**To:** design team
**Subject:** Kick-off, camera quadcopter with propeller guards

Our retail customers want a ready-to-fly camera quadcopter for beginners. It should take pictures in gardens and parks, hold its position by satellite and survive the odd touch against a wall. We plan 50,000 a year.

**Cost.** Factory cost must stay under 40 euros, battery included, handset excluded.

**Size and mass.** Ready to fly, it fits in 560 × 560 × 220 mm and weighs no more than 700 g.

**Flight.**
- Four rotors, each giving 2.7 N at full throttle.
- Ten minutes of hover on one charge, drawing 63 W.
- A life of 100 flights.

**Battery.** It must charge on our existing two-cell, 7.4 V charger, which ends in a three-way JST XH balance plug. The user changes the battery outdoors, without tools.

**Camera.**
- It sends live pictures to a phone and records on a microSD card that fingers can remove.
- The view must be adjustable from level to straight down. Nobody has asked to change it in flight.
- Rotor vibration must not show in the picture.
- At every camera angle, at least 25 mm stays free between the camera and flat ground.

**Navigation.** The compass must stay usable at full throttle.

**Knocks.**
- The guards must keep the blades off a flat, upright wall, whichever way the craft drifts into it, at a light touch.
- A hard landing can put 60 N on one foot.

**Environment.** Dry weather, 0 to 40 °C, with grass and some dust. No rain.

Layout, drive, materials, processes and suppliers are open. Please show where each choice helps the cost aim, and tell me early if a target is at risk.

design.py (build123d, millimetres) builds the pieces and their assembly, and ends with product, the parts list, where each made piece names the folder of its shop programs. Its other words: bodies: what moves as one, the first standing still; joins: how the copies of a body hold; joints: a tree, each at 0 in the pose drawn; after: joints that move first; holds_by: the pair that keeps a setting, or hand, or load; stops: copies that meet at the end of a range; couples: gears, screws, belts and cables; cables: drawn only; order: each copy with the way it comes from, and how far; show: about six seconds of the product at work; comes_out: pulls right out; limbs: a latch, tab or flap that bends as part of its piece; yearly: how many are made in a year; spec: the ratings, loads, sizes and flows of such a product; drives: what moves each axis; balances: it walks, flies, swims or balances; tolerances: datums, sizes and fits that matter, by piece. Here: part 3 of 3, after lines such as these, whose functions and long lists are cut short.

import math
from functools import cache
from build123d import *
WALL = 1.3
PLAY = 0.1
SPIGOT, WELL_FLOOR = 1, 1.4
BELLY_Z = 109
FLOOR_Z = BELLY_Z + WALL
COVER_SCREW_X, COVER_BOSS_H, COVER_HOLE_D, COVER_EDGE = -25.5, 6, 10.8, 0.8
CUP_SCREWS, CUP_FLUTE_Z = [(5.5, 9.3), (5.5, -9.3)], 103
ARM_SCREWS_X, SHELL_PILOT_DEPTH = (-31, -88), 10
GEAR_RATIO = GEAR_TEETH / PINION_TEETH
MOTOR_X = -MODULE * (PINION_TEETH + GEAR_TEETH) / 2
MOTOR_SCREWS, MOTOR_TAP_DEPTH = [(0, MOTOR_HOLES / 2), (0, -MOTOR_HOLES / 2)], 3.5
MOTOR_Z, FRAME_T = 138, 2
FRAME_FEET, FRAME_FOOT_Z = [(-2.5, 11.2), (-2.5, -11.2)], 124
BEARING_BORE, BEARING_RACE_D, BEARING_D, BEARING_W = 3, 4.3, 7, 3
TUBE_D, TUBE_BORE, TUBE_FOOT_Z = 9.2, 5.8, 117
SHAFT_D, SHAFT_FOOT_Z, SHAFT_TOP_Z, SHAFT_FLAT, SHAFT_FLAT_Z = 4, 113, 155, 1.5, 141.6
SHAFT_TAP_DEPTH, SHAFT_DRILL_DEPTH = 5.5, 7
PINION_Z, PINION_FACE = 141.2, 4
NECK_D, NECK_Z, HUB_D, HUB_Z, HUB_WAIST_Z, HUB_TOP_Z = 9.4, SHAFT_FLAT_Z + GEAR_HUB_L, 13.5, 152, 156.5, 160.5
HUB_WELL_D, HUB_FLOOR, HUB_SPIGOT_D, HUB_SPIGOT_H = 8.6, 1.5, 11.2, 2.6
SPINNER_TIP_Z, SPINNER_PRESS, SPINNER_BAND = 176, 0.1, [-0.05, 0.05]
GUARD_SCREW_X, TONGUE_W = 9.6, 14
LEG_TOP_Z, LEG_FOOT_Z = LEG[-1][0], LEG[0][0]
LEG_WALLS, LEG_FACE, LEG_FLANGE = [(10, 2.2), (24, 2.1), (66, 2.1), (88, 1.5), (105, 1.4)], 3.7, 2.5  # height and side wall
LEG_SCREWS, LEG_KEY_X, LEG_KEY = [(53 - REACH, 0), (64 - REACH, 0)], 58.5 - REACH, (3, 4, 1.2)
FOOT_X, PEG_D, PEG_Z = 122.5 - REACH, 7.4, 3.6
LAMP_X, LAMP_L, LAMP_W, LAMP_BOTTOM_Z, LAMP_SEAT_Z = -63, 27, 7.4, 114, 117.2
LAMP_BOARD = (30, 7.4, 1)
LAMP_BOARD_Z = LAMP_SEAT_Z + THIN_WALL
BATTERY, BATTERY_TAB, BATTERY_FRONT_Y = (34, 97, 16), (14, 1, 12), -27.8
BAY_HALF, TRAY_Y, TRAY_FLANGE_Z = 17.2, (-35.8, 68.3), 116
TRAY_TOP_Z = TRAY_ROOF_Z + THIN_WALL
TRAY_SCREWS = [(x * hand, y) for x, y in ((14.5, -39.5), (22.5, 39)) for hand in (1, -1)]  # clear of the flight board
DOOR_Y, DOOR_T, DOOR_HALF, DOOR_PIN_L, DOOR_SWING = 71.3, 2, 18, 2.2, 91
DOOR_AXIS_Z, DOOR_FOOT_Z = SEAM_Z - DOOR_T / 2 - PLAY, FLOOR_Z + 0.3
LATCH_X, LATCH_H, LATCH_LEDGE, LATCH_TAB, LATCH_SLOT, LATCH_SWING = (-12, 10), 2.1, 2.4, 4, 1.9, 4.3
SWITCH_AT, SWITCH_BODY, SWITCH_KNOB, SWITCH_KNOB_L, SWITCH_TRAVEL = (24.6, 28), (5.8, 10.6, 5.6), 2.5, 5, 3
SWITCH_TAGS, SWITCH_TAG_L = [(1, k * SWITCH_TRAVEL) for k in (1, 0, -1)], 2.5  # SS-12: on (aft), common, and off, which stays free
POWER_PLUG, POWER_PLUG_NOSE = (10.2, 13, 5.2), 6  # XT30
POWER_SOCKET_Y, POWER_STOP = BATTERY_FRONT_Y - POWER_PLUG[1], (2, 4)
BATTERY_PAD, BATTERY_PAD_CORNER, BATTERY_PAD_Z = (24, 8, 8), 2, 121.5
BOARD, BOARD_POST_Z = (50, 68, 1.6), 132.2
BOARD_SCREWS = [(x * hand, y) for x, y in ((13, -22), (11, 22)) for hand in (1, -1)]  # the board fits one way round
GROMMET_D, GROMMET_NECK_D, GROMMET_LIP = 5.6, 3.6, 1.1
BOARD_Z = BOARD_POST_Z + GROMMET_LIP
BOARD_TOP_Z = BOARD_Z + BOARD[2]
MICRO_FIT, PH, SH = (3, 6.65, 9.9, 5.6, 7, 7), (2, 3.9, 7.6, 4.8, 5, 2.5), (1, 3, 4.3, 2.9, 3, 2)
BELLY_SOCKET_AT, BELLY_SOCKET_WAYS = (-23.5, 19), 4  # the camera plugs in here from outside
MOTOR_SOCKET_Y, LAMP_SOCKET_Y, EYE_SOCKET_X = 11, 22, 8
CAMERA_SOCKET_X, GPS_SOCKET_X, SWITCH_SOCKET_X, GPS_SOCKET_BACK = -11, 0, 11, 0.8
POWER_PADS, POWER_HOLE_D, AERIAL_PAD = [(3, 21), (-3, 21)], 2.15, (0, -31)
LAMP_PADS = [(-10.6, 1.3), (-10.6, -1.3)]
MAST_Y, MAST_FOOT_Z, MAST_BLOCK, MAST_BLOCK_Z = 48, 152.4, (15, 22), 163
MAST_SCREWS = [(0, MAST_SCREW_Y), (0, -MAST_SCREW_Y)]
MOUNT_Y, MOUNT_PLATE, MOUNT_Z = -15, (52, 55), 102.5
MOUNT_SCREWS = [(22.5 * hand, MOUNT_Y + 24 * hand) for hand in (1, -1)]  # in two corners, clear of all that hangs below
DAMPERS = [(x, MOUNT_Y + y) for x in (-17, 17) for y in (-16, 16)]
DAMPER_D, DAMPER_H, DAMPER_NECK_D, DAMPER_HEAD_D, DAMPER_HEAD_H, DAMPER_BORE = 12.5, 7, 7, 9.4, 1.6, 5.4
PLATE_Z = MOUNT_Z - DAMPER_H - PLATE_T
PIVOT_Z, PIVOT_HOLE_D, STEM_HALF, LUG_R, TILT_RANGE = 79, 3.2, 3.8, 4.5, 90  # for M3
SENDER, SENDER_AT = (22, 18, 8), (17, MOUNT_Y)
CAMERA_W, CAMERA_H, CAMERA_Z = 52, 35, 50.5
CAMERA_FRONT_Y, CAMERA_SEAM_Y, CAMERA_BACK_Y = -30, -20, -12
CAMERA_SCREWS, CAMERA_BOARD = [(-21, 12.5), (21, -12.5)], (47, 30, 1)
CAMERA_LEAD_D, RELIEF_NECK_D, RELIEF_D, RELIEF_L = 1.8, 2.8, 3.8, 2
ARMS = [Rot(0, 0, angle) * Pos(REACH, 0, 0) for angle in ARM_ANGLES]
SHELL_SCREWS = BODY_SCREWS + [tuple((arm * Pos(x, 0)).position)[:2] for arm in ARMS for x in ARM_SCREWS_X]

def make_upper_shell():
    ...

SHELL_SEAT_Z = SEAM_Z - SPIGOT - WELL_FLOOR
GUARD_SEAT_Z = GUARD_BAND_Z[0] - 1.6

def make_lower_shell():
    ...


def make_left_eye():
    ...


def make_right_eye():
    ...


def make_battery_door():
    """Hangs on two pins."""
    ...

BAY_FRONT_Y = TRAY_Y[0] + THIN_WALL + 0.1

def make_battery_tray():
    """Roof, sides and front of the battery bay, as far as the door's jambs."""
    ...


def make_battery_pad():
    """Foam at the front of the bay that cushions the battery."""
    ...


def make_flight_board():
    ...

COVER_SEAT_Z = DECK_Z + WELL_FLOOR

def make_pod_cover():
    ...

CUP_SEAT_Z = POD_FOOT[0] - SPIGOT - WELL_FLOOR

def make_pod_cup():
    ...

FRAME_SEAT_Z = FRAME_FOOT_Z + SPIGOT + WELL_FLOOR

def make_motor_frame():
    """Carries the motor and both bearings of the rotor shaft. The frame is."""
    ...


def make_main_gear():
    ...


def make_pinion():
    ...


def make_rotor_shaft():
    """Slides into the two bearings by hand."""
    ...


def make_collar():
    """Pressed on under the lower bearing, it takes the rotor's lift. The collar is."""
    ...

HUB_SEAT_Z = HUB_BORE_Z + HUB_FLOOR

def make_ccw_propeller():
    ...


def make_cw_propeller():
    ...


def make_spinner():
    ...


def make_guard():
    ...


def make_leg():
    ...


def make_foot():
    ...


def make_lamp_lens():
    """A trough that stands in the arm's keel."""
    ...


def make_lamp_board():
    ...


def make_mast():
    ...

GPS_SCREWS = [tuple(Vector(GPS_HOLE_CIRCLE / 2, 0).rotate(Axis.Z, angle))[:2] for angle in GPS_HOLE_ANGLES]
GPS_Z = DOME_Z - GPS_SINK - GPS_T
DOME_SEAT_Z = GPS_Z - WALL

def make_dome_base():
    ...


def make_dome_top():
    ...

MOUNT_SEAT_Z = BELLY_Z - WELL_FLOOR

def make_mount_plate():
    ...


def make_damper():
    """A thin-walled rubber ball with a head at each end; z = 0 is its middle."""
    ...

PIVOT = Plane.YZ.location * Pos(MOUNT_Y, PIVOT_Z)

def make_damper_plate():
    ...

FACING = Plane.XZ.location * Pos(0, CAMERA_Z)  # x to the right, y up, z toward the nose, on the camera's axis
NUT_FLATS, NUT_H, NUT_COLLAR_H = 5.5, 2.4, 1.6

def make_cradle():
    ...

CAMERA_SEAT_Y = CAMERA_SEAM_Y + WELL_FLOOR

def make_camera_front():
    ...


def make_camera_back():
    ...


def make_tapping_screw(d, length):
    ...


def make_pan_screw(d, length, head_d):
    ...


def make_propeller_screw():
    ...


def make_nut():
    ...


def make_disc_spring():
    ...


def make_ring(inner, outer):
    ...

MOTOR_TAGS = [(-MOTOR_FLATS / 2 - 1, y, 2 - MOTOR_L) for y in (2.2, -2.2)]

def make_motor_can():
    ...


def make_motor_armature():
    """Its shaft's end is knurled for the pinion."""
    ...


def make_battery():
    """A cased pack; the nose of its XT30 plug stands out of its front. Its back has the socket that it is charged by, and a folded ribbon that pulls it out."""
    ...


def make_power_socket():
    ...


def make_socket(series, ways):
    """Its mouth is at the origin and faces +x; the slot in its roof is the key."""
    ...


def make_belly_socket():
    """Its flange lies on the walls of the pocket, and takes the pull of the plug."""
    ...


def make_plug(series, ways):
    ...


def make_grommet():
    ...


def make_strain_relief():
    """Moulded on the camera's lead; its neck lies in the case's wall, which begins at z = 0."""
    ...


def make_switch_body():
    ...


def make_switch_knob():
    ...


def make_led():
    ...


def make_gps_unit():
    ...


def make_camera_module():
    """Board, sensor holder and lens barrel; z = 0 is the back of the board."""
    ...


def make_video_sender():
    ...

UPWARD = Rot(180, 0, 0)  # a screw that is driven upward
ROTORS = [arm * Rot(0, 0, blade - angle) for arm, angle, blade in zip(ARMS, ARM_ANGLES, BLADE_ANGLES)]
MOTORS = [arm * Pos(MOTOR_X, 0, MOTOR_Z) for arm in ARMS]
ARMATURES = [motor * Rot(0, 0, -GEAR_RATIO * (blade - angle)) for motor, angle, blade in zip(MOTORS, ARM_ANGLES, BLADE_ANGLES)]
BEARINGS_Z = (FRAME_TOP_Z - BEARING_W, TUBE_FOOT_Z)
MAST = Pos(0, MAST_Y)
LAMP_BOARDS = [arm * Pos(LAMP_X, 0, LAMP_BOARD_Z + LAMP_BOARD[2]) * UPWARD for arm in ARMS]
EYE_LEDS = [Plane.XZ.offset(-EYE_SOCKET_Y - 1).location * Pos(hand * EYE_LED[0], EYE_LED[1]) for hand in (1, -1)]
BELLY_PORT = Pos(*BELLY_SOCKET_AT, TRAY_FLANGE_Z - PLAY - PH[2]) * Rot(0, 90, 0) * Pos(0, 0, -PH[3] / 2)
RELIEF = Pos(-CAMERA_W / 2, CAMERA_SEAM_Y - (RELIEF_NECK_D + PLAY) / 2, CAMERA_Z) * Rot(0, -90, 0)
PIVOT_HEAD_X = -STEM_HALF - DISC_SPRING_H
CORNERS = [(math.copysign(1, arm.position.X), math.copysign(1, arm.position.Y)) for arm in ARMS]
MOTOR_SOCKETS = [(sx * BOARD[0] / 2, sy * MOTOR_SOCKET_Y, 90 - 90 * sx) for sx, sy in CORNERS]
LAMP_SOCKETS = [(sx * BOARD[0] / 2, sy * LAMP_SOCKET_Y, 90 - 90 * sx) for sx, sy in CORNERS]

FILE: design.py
EYE_SOCKETS = [(hand * EYE_SOCKET_X, -BOARD[1] / 2, -90) for hand in (1, -1)]
CAMERA_SOCKET, SWITCH_SOCKET = ((x, BOARD[1] / 2, 90) for x in (CAMERA_SOCKET_X, SWITCH_SOCKET_X))
GPS_SOCKET = (GPS_SOCKET_X, BOARD[1] / 2 - GPS_SOCKET_BACK, 90)
SMALL_SOCKETS = [*LAMP_SOCKETS, *EYE_SOCKETS, SWITCH_SOCKET]


def on_board(x, y, heading):
    return Pos(x, y, BOARD_TOP_Z) * Rot(0, 0, heading)


def screws(places, z, frames=(Location(),), upward=True):
    return [frame * Pos(x, y, z) * (UPWARD if upward else Location()) for frame in frames for x, y in places]


if __name__ == "__main__":
    pod_cover, pod_cup, motor_frame, guard, leg, foot = make_pod_cover(), make_pod_cup(), make_motor_frame(), make_guard(), make_leg(), make_foot()
    rotor_shaft, collar, main_gear, pinion, spinner = make_rotor_shaft(), make_collar(), make_main_gear(), make_pinion(), make_spinner()
    ccw_propeller, cw_propeller, lamp_lens, lamp_board, damper = make_ccw_propeller(), make_cw_propeller(), make_lamp_lens(), make_lamp_board(), make_damper()
    motor_can, motor_armature = make_motor_can(), make_motor_armature()
    inner_ring, outer_ring = make_ring(BEARING_BORE, BEARING_RACE_D), make_ring(BEARING_RACE_D + 0.04, BEARING_D)
    long_screw, short_screw, small_screw = make_tapping_screw(2, 8), make_tapping_screw(2, 6), make_tapping_screw(1.7, 6)
    motor_screw, propeller_screw, grommet, led = make_pan_screw(2, 4, 4), make_propeller_screw(), make_grommet(), make_led()
    motor_socket, motor_plug, small_socket, small_plug = make_socket(MICRO_FIT, 2), make_plug(MICRO_FIT, 2), make_socket(PH, 2), make_plug(PH, 2)
    assembly = Compound(children=[
        Location() * make_lower_shell(),  # Lower shell-1
        Location() * make_upper_shell(),  # Upper shell-1
        Location() * make_left_eye(),  # Left eye-1
        Location() * make_right_eye(),  # Right eye-1
        *[place * led for place in EYE_LEDS],  # Eye lamp
        *[place * long_screw for place in screws(SHELL_SCREWS, SHELL_SEAT_Z)],  # Shell screw
        *[arm * motor_frame for arm in ARMS],  # Motor frame
        *[place * short_screw for place in screws(FRAME_FEET, FRAME_SEAT_Z, ARMS, False)],  # Frame screw
        *[motor * motor_can for motor in MOTORS],  # Motor can
        *[place * motor_armature for place in ARMATURES],  # Motor armature
        *[place * motor_screw for place in screws(MOTOR_SCREWS, FRAME_T, MOTORS, False)],  # Motor screw
        *[place * Pos(0, 0, PINION_Z - MOTOR_Z) * pinion for place in ARMATURES],  # Pinion
        *[arm * Pos(0, 0, z) * outer_ring for arm in ARMS for z in BEARINGS_Z],  # Bearing outer ring
        *[arm * Pos(0, 0, z) * inner_ring for arm in ARMS for z in BEARINGS_Z],  # Bearing inner ring
        *[rotor * rotor_shaft for rotor in ROTORS],  # Rotor shaft
        *[rotor * Pos(0, 0, TUBE_FOOT_Z - PLAY) * collar for rotor in ROTORS],  # Collar
        *[rotor * Pos(0, 0, SHAFT_FLAT_Z) * main_gear for rotor in ROTORS],  # Main gear
        *[rotor * ccw_propeller for rotor in ROTORS[0::2]],  # CCW propeller
        *[rotor * cw_propeller for rotor in ROTORS[1::2]],  # CW propeller
        *[rotor * Pos(0, 0, HUB_SEAT_Z) * propeller_screw for rotor in ROTORS],  # Propeller screw
        *[rotor * Pos(0, 0, HUB_TOP_Z) * spinner for rotor in ROTORS],  # Spinner
        *[arm * pod_cover for arm in ARMS],  # Pod cover
        *[place * short_screw for place in screws([(COVER_SCREW_X, 0)], COVER_SEAT_Z, ARMS, False)],  # Cover screw
        *[arm * pod_cup for arm in ARMS],  # Pod cup
        *[place * long_screw for place in screws(CUP_SCREWS, CUP_SEAT_Z, ARMS)],  # Cup screw
        *[arm * guard for arm in ARMS],  # Guard
        *[place * long_screw for place in screws([(GUARD_SCREW_X, 0)], GUARD_SEAT_Z, ARMS)],  # Guard screw
        *[arm * leg for arm in ARMS],  # Leg
        *[place * long_screw for place in screws(LEG_SCREWS, LEG_TOP_Z - LEG_FLANGE, ARMS)],  # Leg screw
        *[arm * Pos(FOOT_X, 0) * foot for arm in ARMS],  # Foot
        *[arm * Pos(LAMP_X, 0) * lamp_lens for arm in ARMS],  # Lamp lens
        *[place * lamp_board for place in LAMP_BOARDS],  # Lamp board
        Location() * make_battery_tray(),  # Battery tray-1
        *[place * short_screw for place in screws(TRAY_SCREWS, TRAY_FLANGE_Z + WELL_FLOOR, upward=False)],  # Tray screw
        Pos(0, BATTERY_FRONT_Y, FLOOR_Z) * make_battery(),  # Battery-1
        Pos(0, POWER_SOCKET_Y, FLOOR_Z) * make_power_socket(),  # Power socket-1
        Location() * make_battery_door(),  # Battery door-1
        Plane.XZ.offset(-BAY_FRONT_Y - BATTERY_PAD[2]).location * Pos(0, BATTERY_PAD_Z) * make_battery_pad(),  # Battery pad-1
        Pos(*SWITCH_AT, FLOOR_Z) * make_switch_body(),  # Switch body-1
        Pos(SWITCH_AT[0], SWITCH_AT[1] - SWITCH_TRAVEL / 2, FLOOR_Z) * make_switch_knob(),  # Switch knob-1
        Pos(0, 0, BOARD_Z) * make_flight_board(),  # Flight board-1
        *[Pos(x, y, BOARD_POST_Z) * grommet for x, y in BOARD_SCREWS],  # Grommet
        *[place * long_screw for place in screws(BOARD_SCREWS, BOARD_TOP_Z + GROMMET_LIP, upward=False)],  # Board screw
        *[on_board(*place) * motor_socket for place in MOTOR_SOCKETS],  # Motor socket
        *[on_board(*place) * motor_plug for place in MOTOR_SOCKETS],  # Motor plug
        *[on_board(*place) * small_socket for place in SMALL_SOCKETS],  # Two-way socket
        *[on_board(*place) * small_plug for place in SMALL_SOCKETS],  # Two-way plug
        on_board(*CAMERA_SOCKET) * make_socket(PH, 3),  # Camera socket-1
        on_board(*CAMERA_SOCKET) * make_plug(PH, 3),  # Camera plug-1
        on_board(*GPS_SOCKET) * make_socket(SH, 6),  # GPS socket-1
        on_board(*GPS_SOCKET) * make_plug(SH, 6),  # GPS plug-1
        BELLY_PORT * make_belly_socket(),  # Belly socket-1
        BELLY_PORT * make_plug(PH, BELLY_SOCKET_WAYS),  # Belly plug-1
        MAST * make_mast(),  # Mast-1
        *[place * long_screw for place in screws(MAST_SCREWS, MAST_FOOT_Z - WALL, [MAST])],  # Mast screw
        MAST * make_dome_base(),  # Dome base-1
        MAST * Pos(0, 0, GPS_Z) * make_gps_unit(),  # GPS unit-1
        MAST * make_dome_top(),  # Dome top-1
        *[place * small_screw for place in screws(GPS_SCREWS, DOME_SEAT_Z, [MAST])],  # Dome screw
        Location() * make_mount_plate(),  # Mount plate-1
        *[place * short_screw for place in screws(MOUNT_SCREWS, MOUNT_SEAT_Z)],  # Mount screw
        *[Pos(x, y, MOUNT_Z - DAMPER_H / 2) * damper for x, y in DAMPERS],  # Damper
        Location() * make_damper_plate(),  # Damper plate-1
        Pos(*SENDER_AT, PLATE_Z) * make_video_sender(),  # Video sender-1
        Location() * make_cradle(),  # Cradle-1
        PIVOT * Pos(0, 0, PIVOT_HEAD_X) * make_disc_spring(),  # Friction ring-1
        PIVOT * Pos(0, 0, PIVOT_HEAD_X) * UPWARD * make_pan_screw(3, 10, 5.6),  # Pivot screw-1
        PIVOT * Pos(0, 0, STEM_HALF - NUT_H) * make_nut(),  # Pivot nut-1
        Location() * make_camera_front(),  # Camera front-1
        FACING * Pos(0, 0, -CAMERA_SEAM_Y) * make_camera_module(),  # Camera module-1
        RELIEF * make_strain_relief(),  # Strain relief-1
        Location() * make_camera_back(),  # Camera back-1
        *[place * small_screw for place in screws(CAMERA_SCREWS, -CAMERA_SEAT_Y, [FACING])],  # Camera screw
    ])


# ---------------------------------------------------------------- product

UP, DOWN, AFT, FORE = [0, 0, 1], [0, 0, -1], [0, 1, 0], [0, -1, 0]
ARM_NUMBERS = (1, 2, 3, 4)
ARM_NAMES = ("front right", "front left", "rear left", "rear right")
PROPELLERS = ("CCW propeller-1", "CW propeller-1", "CCW propeller-2", "CW propeller-2")
SPINS = (1, -1, 1, -1)
FULL_RPM, FULL_THRUST = 6050, 2.7
BATTERY_WAY = 125


def copies(name, count, first=1):
    return [f"{name}-{n}" for n in range(first, first + count)]


def pair(name, arm_number):
    return copies(name, 2, 2 * arm_number - 1)


def point(frame, x=0.0, y=0.0, z=0.0):
    return [round(v, 2) for v in (frame * Pos(x, y, z)).position]


def way(frame, x, y, z):
    return [round(a - b, 4) for a, b in zip((frame * Pos(x, y, z)).position, frame.position)]


def made(folder, material, finish="black plastic"):
    return {"folder": folder, "material": material, "finish": finish}


def bought(name, material, finish, grams, **more):
    return {"bought": name, "material": material, "finish": finish, "grams": grams, **more}


def put(what, source, travel):
    return {"put": [what] if isinstance(what, str) else what, "from": source, "travel": travel}


def lead(d, finish, points, first=None, last=None, bodies=None):
    """A cable through the points; first and last are its headings at the two ends."""
    spots = [Vector(p) for p in points]
    legs = [(b - a).normalized() for a, b in zip(spots, spots[1:])]
    headings = [Vector(first or legs[0]), *(a + b for a, b in zip(legs, legs[1:])), Vector(last or legs[-1])]
    return {"d": d, "finish": finish, "through": [[body, [round(v, 2) for v in spot], [round(v, 3) for v in heading.normalized()]]
                                                  for body, spot, heading in zip(bodies or ["airframe"] * len(spots), spots, headings)]}


def into_plug(socket, series, offset, run=4):
    """The last two points of a lead that ends in the plug of this socket."""
    return [point(on_board(*socket), series[5] + x, offset, series[3] / 2) for x in (run, 0)]


# Loops of spare lead lie over the flight board, so the upper shell lifts far enough to reach its plugs
EYE_LOOP = [(21, -38, 141), (18.5, -22, 144), (13, -12, 145), (7, -21, 145), (7.5, -34, 144.5), (8, -42, 144), (8, -45.5, 140.8), (8, -42, 137.6)]
GPS_LOOP = [(-2, 39, 144), (-8, 22, 146), (-9, 6, 146.5), (0, -3, 146.5), (9, 6, 146.5), (11, 26, 144.5), (16, 42, 143), (16, 53, 141), (8, 59, 139), (0.5, 52, 137.5)]
POLES = ((1, "red plastic"), (-1, "black plastic"))

def arm_leads(arm, spin, corner, motor_socket, lamp_socket):
    """Motor and lamp leads of one arm; those of a clockwise rotor cross on their way to the motor's tags."""
    (sx, sy), (pod_screw, arm_screw), leads = corner, ARM_SCREWS_X, []
    hand, inward = sx * sy, [-sx, 0, 0]
    for side, finish in POLES:
        (tag_x, tag_y, tag_z), apart = MOTOR_TAGS[side * spin < 0], 0.4 * side * (1 - spin)
        in_pod = [(MOTOR_X + tag_x, tag_y, MOTOR_Z + tag_z), (-23.1 + apart, tag_y, 114.5), (-23.6 + apart, 3.6 * side, 122), (pod_screw, 5.8 * side, 128)]
        in_arm = [(-44, 5.2 * side, 130), (-70, 4.2 * side, 130), (arm_screw, 5.2 * side, 130), (-112, 1.2 * side - 5 * hand, 132)]
        in_body = [[sx * (41.5 - 1.3 * side * hand), sy * 24, 135.5], *into_plug(motor_socket, MICRO_FIT, MICRO_FIT[0] * side / 2, 2)]
        leads.append(lead(1.4, finish, [point(arm, *p) for p in in_pod + in_arm] + in_body, way(arm, -1, 0, 1.2), inward))

        pad_x, pad_y = LAMP_PADS[side < 0]
        in_arm = [(LAMP_X + pad_x, pad_y, LAMP_BOARD_Z + LAMP_BOARD[2]), (-78, 3 * side, 124), (arm_screw, 5.2 * side, 126), (-112, 0.8 * side, 129)]
        in_body = [[sx * (35 - side * hand), sy * 30, 135], *into_plug(lamp_socket, PH, PH[0] * side / 2, 2)]
        leads.append(lead(0.9, finish, [point(arm, *p) for p in in_arm] + in_body, UP, inward))
    return leads


def fuselage_leads():
    leads, plug_z, over_tray = [], FLOOR_Z + POWER_PLUG[2] / 2, TRAY_TOP_Z + 2.2
    for side, finish in POLES:
        pad_x, pad_y = POWER_PADS[side < 0]
        power = [(2.5 * side, POWER_SOCKET_Y, plug_z), (2.5 * side, POWER_SOCKET_Y - 6.5, 121),
                 (pad_x, TRAY_Y[0] - 2, over_tray), (pad_x, pad_y - 9, over_tray), (pad_x, pad_y, BOARD_Z)]
        tag_x, tag_y = SWITCH_TAGS[side < 0]
        switch = [(SWITCH_AT[0] + tag_x, SWITCH_AT[1] + tag_y, FLOOR_Z + SWITCH_BODY[2] + SWITCH_TAG_L), (25.5, 31 + tag_y, 126),
                  (23 - side, 40, 132.5), (17, 44 - side, 137), *into_plug(SWITCH_SOCKET, PH, -PH[0] * side / 2, 2.5)]
        leads += [lead(2, finish, power, [0, -1, 0.4], [0, 1, 1.2]), lead(0.9, finish, switch, UP, FORE)]
        for hand, led, socket in zip((1, -1), EYE_LEDS, EYE_SOCKETS):
            loop = [(hand * x + side, y, z + 0.5 * side) for x, y, z in EYE_LOOP]
            leads.append(lead(0.9, finish, [point(led, 1.25 * side, 0, -4), *loop, into_plug(socket, PH, PH[0] * side / 2)[1]], AFT, AFT))

    port_x, port_y = BELLY_SOCKET_AT
    gps = [(0, MAST_Y, GPS_Z), (0, MAST_Y, MAST_BLOCK_Z), (0, MAST_Y, MAST_FOOT_Z), *GPS_LOOP, *into_plug(GPS_SOCKET, SH, 0)]
    to_belly = [point(BELLY_PORT, -PH[2], 0, 1), (port_x - 1.5, 23, 124), (-26, 34, 130), (-26, 43, 133.5), (-19.5, 48.5, 136),
                *into_plug(CAMERA_SOCKET, PH, 0, 6)]
    in_camera = [point(RELIEF, z=(CAMERA_BOARD[0] - CAMERA_W) / 2), point(RELIEF, z=RELIEF_L)]
    camera = [(-34.5, -22, 49), (-39.5, -21, 55), (-39, -20, 66), (-35.5, -15, 81), (-29, -2, 91), (port_x, port_y - 5, 98),
              point(BELLY_PORT, PH[5], -PH[0], PH[3] / 2)]
    sender = [(SENDER_AT[0] - 7, SENDER_AT[1] + SENDER[1] / 2, PLATE_Z - 4), (6, 6, 90), (-6, 17, 93), (port_x + 4, port_y + 2, 98),
              point(BELLY_PORT, PH[5], PH[0], PH[3] / 2)]
    aerial = [(*AERIAL_PAD, BOARD_TOP_Z), (0, -36, 139), (0, -48, 137), (0, -62, 133)]  # a quarter wave, its end free
    return leads + [lead(2.6, "black plastic", gps, DOWN, FORE),
                    lead(CAMERA_LEAD_D, "black plastic", to_belly, UP, FORE),
                    lead(CAMERA_LEAD_D, "black plastic", in_camera + camera, [-1, 0, 0], UP, ["camera"] * len(in_camera) + ["airframe"] * len(camera)),
                    lead(1.2, "black plastic", sender, AFT, UP),
                    lead(1, "grey plastic", aerial, UP)]


def drive_steps(n):
    return {"group": f"drive {n}", "steps": [
        {"put": [f"Motor frame-{n}"]},
        put([f"Bearing outer ring-{2 * n - 1}", f"Bearing inner ring-{2 * n - 1}"], UP, 8),
        put([f"Bearing outer ring-{2 * n}", f"Bearing inner ring-{2 * n}"], DOWN, 8),
        put(f"Rotor shaft-{n}", UP, 32), put(f"Collar-{n}", DOWN, 8),
        put([f"Motor can-{n}", f"Motor armature-{n}"], DOWN, 35), put(pair("Motor screw", n), UP, 8), put(f"Pinion-{n}", UP, 8)]}


SOCKET_COPIES = [*zip(copies("Motor socket", 4), copies("Motor plug", 4), MOTOR_SOCKETS),
                 *zip(copies("Two-way socket", 7), copies("Two-way plug", 7), SMALL_SOCKETS),
                 ("Camera socket-1", "Camera plug-1", CAMERA_SOCKET), ("GPS socket-1", "GPS plug-1", GPS_SOCKET)]
MOTOR = "brushed DC motor 180, 7.4 V, 36500 rpm idle, 30400 rpm and 8.3 mN m at 4.8 A, with knurled shaft and suppression capacitor"
SWITCH = "slide switch SS-12, 30 V 0.5 A"
LATCH_BOX = [[LATCH_X[0], DOOR_Y - 2, BELLY_Z], [LATCH_X[1] + 0.5, DOOR_Y + DOOR_T + LATCH_TAB, DOOR_FOOT_Z + LATCH_H + LATCH_SLOT / 2]]

product = {
    "name": "Camera quadcopter with GPS mast and propeller guards",
    "yearly": 50000,
    "pieces": {
        "Lower shell": made("lower_shell", "ABS"),
        "Upper shell": made("upper_shell", "ABS"),
        "Left eye": made("left_eye", "PC", "white plastic"),
        "Right eye": made("right_eye", "PC", "white plastic"),
        "Motor frame": made("motor_frame", "PA6-GF30"),
        "Pinion": made("pinion", "brass C360", "brass"),
        "Rotor shaft": {**made("rotor_shaft", "stainless steel 304", "stainless steel"),
                        "threads": [{"male": False, "d": 2, "pitch": 0.4, "from": [0, 0, SHAFT_TOP_Z], "to": [0, 0, SHAFT_TOP_Z - SHAFT_TAP_DEPTH]}]},
        "Collar": made("collar", "brass C360", "brass"),
        "Main gear": made("main_gear", "acetal (POM)", "white plastic"),
        "CCW propeller": made("ccw_propeller", "ABS"),
        "CW propeller": made("cw_propeller", "ABS"),
        "Spinner": made("spinner", "ABS", "chrome"),
        "Pod cover": made("pod_cover", "ABS"),
        "Pod cup": made("pod_cup", "ABS"),
        "Guard": made("guard", "PP"),
        "Leg": made("leg", "ABS"),
        "Foot": made("foot", "TPE", "black rubber"),
        "Lamp lens": made("lamp_lens", "PC", "clear"),
        "Lamp board": made("lamp_board", "FR4", "white plastic"),
        "Battery tray": made("battery_tray", "ABS"),
        "Battery door": made("battery_door", "ABS"),
        "Battery pad": made("battery_pad", "foam", "black foam"),
        "Flight board": made("flight_board", "FR4", "green plastic"),
        "Mast": made("mast", "ABS"),
        "Dome base": made("dome_base", "ABS"),
        "Dome top": made("dome_top", "ABS"),
        "Mount plate": made("mount_plate", "ABS"),
        "Damper": made("damper", "silicone", "black rubber"),
        "Damper plate": made("damper_plate", "ABS"),
        "Cradle": made("cradle", "ABS"),
        "Camera front": made("camera_front", "ABS"),
        "Camera back": made("camera_back", "ABS"),
        "Motor can": bought(MOTOR, "steel", "zinc steel", 19,
                            threads=[{"male": False, "d": 2, "pitch": 0.4, "from": [x, y, 0], "to": [x, y, -MOTOR_TAP_DEPTH]} for x, y in MOTOR_SCREWS]),
        "Motor armature": bought(MOTOR, "steel", "steel", 11),
        "Bearing outer ring": {"bought": "BEARING 683"},
        "Bearing inner ring": {"bought": "BEARING 683"},
        "Battery": bought("lithium polymer battery 2S 7.4 V 1600 mAh 20C, cased, with its own protection board and thermistor, XT30 plug, "
                          "balance socket for charging and pull tab", "lithium polymer", "#b9bcc2 plastic", 82),
        "Power socket": bought("XT30 connector, male, with panel flange, 15 A, 30 A peak", "PA6", "yellow plastic", 1),
        "Switch body": bought(SWITCH, "steel", "zinc steel", 0.6),
        "Switch knob": bought(SWITCH, "PA6", "black plastic", 0.1),
        "Eye lamp": {"bought": "LED 3", "finish": "clear"},
        "GPS unit": bought("GPS receiver unit, 40 mm round, with 25 mm patch antenna, shield and compass, 3.3 V 45 mA", "FR4", "green paint", 13),
        "Camera module": bought("camera module 2 MP with lens and card slot, 7.4 V 1 W", "FR4", "black plastic", 8),
        "Video sender": bought("Wi-Fi video sender 2.4 GHz with stub aerial, 7.4 V 0.7 W", "ABS", "#2a2020 plastic", 4),
        "Grommet": bought("rubber grommet M2 with a brass sleeve, for a 3.6 mm hole", "silicone", "black rubber", 0.1),
        "Strain relief": bought("strain relief, moulded on a lead of 1.8 mm", "PVC", "black rubber", 0.05),
        "Belly socket": bought("panel socket with flange for a JST PH plug, 4 ways, 2 A", "PA6", "black plastic", 0.2),
        "Belly plug": bought("JST PH plug, 4 ways, 2 A", "PA6", "black plastic", 0.2),
        "Motor socket": bought("Micro-Fit 3.0 socket 43650-0200, 2 ways, side entry, 8.5 A a way", "PA6", "black plastic", 0.6),
        "Motor plug": bought("Micro-Fit 3.0 plug 43645-0200 with latch, 2 ways, 6 A a way on 22 AWG", "PA6", "black plastic", 0.5),
        **{f"{name} {kind}": bought(f"JST PH {kind}, {ways} ways, 2 A", "PA6", "white plastic", 0.05 * ways)
           for name, ways in (("Two-way", 2), ("Camera", 3)) for kind in ("socket", "plug")},
        **{f"GPS {kind}": bought(f"JST SH {kind}, 6 ways, 1 A", "PA6", "white plastic", 0.1) for kind in ("socket", "plug")},
        **{f"{name} screw": {"bought": "TAPPING 2x8"} for name in ("Shell", "Cup", "Guard", "Leg", "Board", "Mast")},
        **{f"{name} screw": {"bought": "TAPPING 2x6"} for name in ("Frame", "Cover", "Tray", "Mount")},
        **{f"{name} screw": {"bought": "TAPPING 1.7x6"} for name in ("Dome", "Camera")},
        # the motor screws carry a locking patch, which their standard name leaves out
        "Motor screw": {"bought": "ISO7045 M2x4"},
        "Propeller screw": bought("washer-head screw M2 x 6, head 6, with locking patch", "steel", "zinc steel", 0.3,
                                  threads=[{"male": True, "d": 2, "pitch": 0.4, "from": [0, 0, 0], "to": [0, 0, -6]}]),
        "Pivot screw": {"bought": "ISO7045 M3x10", "finish": "blackened steel"},
        "Friction ring": bought("disc spring 8 x 3.2 x 0.3, free height 0.55, 80 N at 0.42", "spring steel", "blackened steel", 0.1),
        "Pivot nut": {"bought": "ISO10511 M3", "finish": "blackened steel"},
    },
    "bodies": {
        "airframe": ["Lower shell-1"],
        **{f"{name} rotor": [f"Rotor shaft-{n}", f"Collar-{n}", f"Main gear-{n}", propeller, f"Propeller screw-{n}", f"Spinner-{n}", *pair("Bearing inner ring", n)]
           for n, name, propeller in zip(ARM_NUMBERS, ARM_NAMES, PROPELLERS)},
        **{f"{name} armature": [f"Motor armature-{n}", f"Pinion-{n}"] for n, name in zip(ARM_NUMBERS, ARM_NAMES)},
        "camera": ["Cradle-1", "Pivot screw-1", "Friction ring-1", "Pivot nut-1", "Camera front-1", "Camera module-1", "Strain relief-1", "Camera back-1",
                   *copies("Camera screw", 2)],
        "door": ["Battery door-1"],
        "battery": ["Battery-1"],
        "knob": ["Switch knob-1"],
    },
    "joins": [
        *[join for n, propeller in zip(ARM_NUMBERS, PROPELLERS) for join in (
            [f"Pinion-{n}", f"Motor armature-{n}", "press"], [f"Main gear-{n}", f"Rotor shaft-{n}", "press"], [f"Collar-{n}", f"Rotor shaft-{n}", "press"],
            [f"Spinner-{n}", propeller, "press"], [f"Foot-{n}", f"Leg-{n}", "press"],
            *[[ring, f"Motor frame-{n}", "press"] for ring in pair("Bearing outer ring", n)])],
        *[[eye, "Upper shell-1", "glue"] for eye in ("Left eye-1", "Right eye-1")],
        ["Eye lamp-1", "Left eye-1", "glue"], ["Eye lamp-2", "Right eye-1", "glue"],
        ["Belly plug-1", "Belly socket-1", "press"],
        *[join for socket, plug, _ in SOCKET_COPIES for join in ([socket, "Flight board-1", "solder"], [plug, socket, "press"])],
        ["Dome base-1", "Mast-1", "glue"],
        ["Battery pad-1", "Battery tray-1", "glue"], ["Video sender-1", "Damper plate-1", "glue"],  # double-sided tape
        ["Camera front-1", "Cradle-1", "snap"],
    ],
    "joints": [
        *[{"name": f"{name} rotor", "type": "hinge", "on": "airframe", "moves": f"{name} rotor", "at": point(arm, z=BEARINGS_Z[0]), "axis": [0, 0, spin]}
          for name, arm, spin in zip(ARM_NAMES, ARMS, SPINS)],
        *[{"name": f"{name} motor", "type": "hinge", "on": "airframe", "moves": f"{name} armature", "at": point(motor), "axis": [0, 0, spin]}
          for name, motor, spin in zip(ARM_NAMES, MOTORS, SPINS)],
        {"name": "camera tilt", "type": "hinge", "on": "airframe", "moves": "camera", "at": point(PIVOT), "axis": [1, 0, 0],
         "range": [0, TILT_RANGE], "holds_by": ["Cradle-1", "Damper plate-1"]},
        {"name": "door", "type": "hinge", "on": "airframe", "moves": "door", "at": [0, DOOR_Y, DOOR_AXIS_Z], "axis": [1, 0, 0],
         "range": [0, DOOR_SWING], "after": {"latch": LATCH_SWING}, "holds_by": "hand"},
        {"name": "battery", "type": "slide", "on": "airframe", "moves": "battery", "at": [0, BATTERY_FRONT_Y, FLOOR_Z], "axis": AFT,
         "range": [0, BATTERY_WAY], "comes_out": True, "after": {"door": DOOR_SWING}},
        {"name": "power", "type": "slide", "on": "airframe", "moves": "knob", "at": [*SWITCH_AT, FLOOR_Z], "axis": AFT,
         "range": [0, SWITCH_TRAVEL], "holds_by": ["Switch knob-1", "Switch body-1"]},
    ],
    "limbs": [{"name": "latch", "of": "Battery door-1", "box": LATCH_BOX, "at": [LATCH_X[0], DOOR_Y, DOOR_FOOT_Z + LATCH_H / 2],
               "axis": FORE, "range": [0, LATCH_SWING]}],
    "stops": [
        *[{"joint": "camera tilt", "at": angle, "between": ["Cradle-1", "Damper plate-1"]} for angle in (0, TILT_RANGE)],
        {"joint": "door", "at": 0, "between": ["Battery door-1", "Lower shell-1"]},
        {"joint": "door", "at": DOOR_SWING, "between": ["Battery door-1", "Upper shell-1"]},
        {"joint": "battery", "at": 0, "between": ["Battery-1", "Power socket-1"]},
        *[{"joint": "power", "at": end, "between": ["Switch knob-1", "Switch body-1"]} for end in (0, SWITCH_TRAVEL)],
    ],
    "couples": [{"follows": f"{name} motor", "drive": f"{name} rotor", "ratio": -GEAR_RATIO, "between": [f"Pinion-{n}", f"Main gear-{n}"]}
                for n, name in zip(ARM_NUMBERS, ARM_NAMES)],
    # 8.3 mN m at the motor x 5 x 0.9 for gear and bearings = 37 mN m, at which the four propellers lift 1.8 times the weight;
    # the motor bears 3 A for good, which gives 22 mN m, and a hover takes 20 at 4450 rpm
    "drives": [{"joint": f"{name} rotor", "by": [f"Motor can-{n}", f"Motor armature-{n}"], "rated": 0.022, "peak": 0.037, "speed": FULL_RPM * 6, "brake": False}
               for n, name in zip(ARM_NUMBERS, ARM_NAMES)],
    "balances": True,
    "tolerances": {
        "Spinner": {"features": [{"at": [(HUB_SPIGOT_D - SPINNER_PRESS) / 2, 0, HUB_SPIGOT_H / 2], "size": SPINNER_BAND}]},
        **{f"{hand} propeller": {"features": [{"at": [HUB_SPIGOT_D / 2, 0, HUB_TOP_Z + HUB_SPIGOT_H / 2], "size": SPINNER_BAND}]} for hand in ("CCW", "CW")},
    },
    # Rails
    #   VBAT  7.4 V from the battery through its own over-current cut-out, the XT30 and 16 AWG leads: 8.5 A in a hover, 20 A in a burst
    #   VSW   7.4 V behind the resettable fuse F1 (0.35 A) and the slide switch, 0.12 A: the regulator alone
    #   VACC  7.4 V behind its own resettable fuse F2 (0.75 A) and Q6, which +3V3 turns on, 0.3 A: lamps, camera and video sender;
    #         a short out there trips F2 and leaves the controller running
    #   +3V3  from U2 on the flight board, 0.12 A: controller, gyro, barometer, radio, GPS unit
    # Loads and inputs
    #   motors 1 to 4      MOSFETs Q1 to Q4 with flyback diodes; sockets J1 to J4 (6 A); 22 AWG pairs in the arms; 4.8 A each at full power
    #   motor currents     shunts R21 to R24 to four analogue inputs: the controller holds each motor to 4.8 A, and stops all four if one is blocked;
    #                      fuses F3 to F6 (7 A) open a branch whose MOSFET has failed short
    #   arm and eye lamps  MOSFET Q5; sockets J5 to J10; 28 AWG pairs
    #   slide switch       J11; it cuts the controller, and the gates' pull-downs then hold every motor off
    #   camera and sender  J12, three cores (supply, return, trigger) to the belly socket; its plug's fourth way links the camera's video to the sender
    #   GPS and compass    J13, six cores (supply, return, UART, I2C) down the mast
    #   radio              a wire aerial into the nose; the rotors have no brakes or encoders, the gyro closes the loop
    "cables": [*[cable for args in zip(ARMS, SPINS, CORNERS, MOTOR_SOCKETS, LAMP_SOCKETS) for cable in arm_leads(*args)], *fuselage_leads()],
    "order": [
        {"put": ["Lower shell-1"]},
        put(["Switch body-1", "Switch knob-1"], UP, 30), put(copies("Lamp lens", 4), UP, 20), put(copies("Lamp board", 4), UP, 20),
        *[step for n in ARM_NUMBERS for step in (drive_steps(n), put(f"@drive {n}", UP, 35))],
        put(copies("Frame screw", 8), UP, 25), put(copies("Main gear", 4), UP, 18),
        put("Belly socket-1", UP, 25),
        # the power socket's leads are soldered to the loose board; board, tray and socket go in and come out as one
        {"group": "board", "steps": [{"put": ["Flight board-1"]}, put([socket for socket, _, _ in SOCKET_COPIES], UP, 8), put(copies("Grommet", 4), UP, 8)]},
        {"group": "tray", "steps": [{"put": ["Battery tray-1"]}, put("Battery pad-1", DOWN, 14), put("@board", UP, 15), put(copies("Board screw", 4), UP, 12),
                                    put("Power socket-1", DOWN, 8)]},
        put("@tray", UP, 25), put(copies("Tray screw", 4), UP, 20),
        *[put(plug, way(on_board(*place), 1, 0, 0), 8) for _, plug, place in SOCKET_COPIES],
        put("Battery-1", AFT, BATTERY_WAY), put("Battery door-1", UP, 25),
        {"group": "mast", "steps": [{"put": ["Mast-1"]}, put("Dome base-1", UP, 8), put("GPS unit-1", UP, 8),
                                    put("Dome top-1", UP, 10), put(copies("Dome screw", 4), DOWN, 12)]},
        {"group": "top", "steps": [
            {"put": ["Upper shell-1"]},
            *[{"put": [eye], "path": [[0, 6, 0], [0, 0, -25]]} for eye in ("Left eye-1", "Right eye-1")],
            {"put": copies("Eye lamp", 2), "path": [[0, 6, 0], [0, 0, -20]]},
            put("@mast", UP, 15), put(copies("Mast screw", 2), DOWN, 32)]},
        put("@top", UP, 45), put(copies("Shell screw", len(SHELL_SCREWS)), DOWN, 32),
        put(copies("Pod cover", 4), UP, 28), put(copies("Cover screw", 4), UP, 10), put(copies("Pod cup", 4), DOWN, 20), put(copies("Cup screw", 8), DOWN, 40),
        put(copies("Leg", 4), DOWN, 10), put(copies("Leg screw", 8), DOWN, 32), put(copies("Foot", 4), DOWN, 10),
        {"group": "mount", "steps": [{"put": ["Mount plate-1"]}, put(copies("Damper", 4), DOWN, 10), put("Damper plate-1", DOWN, 10), put("Video sender-1", DOWN, 12)]},
        put("@mount", DOWN, 15), put(copies("Mount screw", 2), DOWN, 22),
        {"group": "cradle", "steps": [{"put": ["Cradle-1"]}, put("Pivot nut-1", [1, 0, 0], 6)]}, put("@cradle", DOWN, 14),
        put("Friction ring-1", [-1, 0, 0], 4), put("Pivot screw-1", [-1, 0, 0], 14),
        {"group": "camera", "steps": [{"put": ["Camera front-1"]}, put("Camera module-1", AFT, 16), put("Strain relief-1", AFT, 6),
                                      put("Camera back-1", AFT, 10), put(copies("Camera screw", 2), AFT, 16)]},
        put("@camera", FORE, 25), put("Belly plug-1", DOWN, 8),
        put(list(PROPELLERS), UP, 12), put(copies("Propeller screw", 4), UP, 15), put(copies("Spinner", 4), UP, 8),
        *[put(f"Guard-{n}", way(arm, 1, 0, 0), 16) for n, arm in zip(ARM_NUMBERS, ARMS)], put(copies("Guard screw", 4), DOWN, 48),
    ],
    "show": [
        {"move": {"power": SWITCH_TRAVEL}, "seconds": 0.3},
        {"light": True, "seconds": 0.3},
        {"move": {f"{name} rotor": 720 for name in ARM_NAMES}, "seconds": 1.5, "steady": True},
        {"move": {**{f"{name} rotor": 2160 for name in ARM_NAMES}, "camera tilt": 60}, "seconds": 2, "steady": True},
        {"move": {**{f"{name} rotor": 3600 for name in ARM_NAMES}, "camera tilt": 0}, "seconds": 2, "steady": True},
    ],
    "spec": {"size": [500, 500, 196], "grams": 530, "volts": 7.4, "watts": 63, "run_hours": 0.17,
             "loads": [{"on": propeller, "newtons": FULL_THRUST, "way": UP, "at": point(arm, z=HUB_WAIST_Z)} for propeller, arm in zip(PROPELLERS, ARMS)]},
}
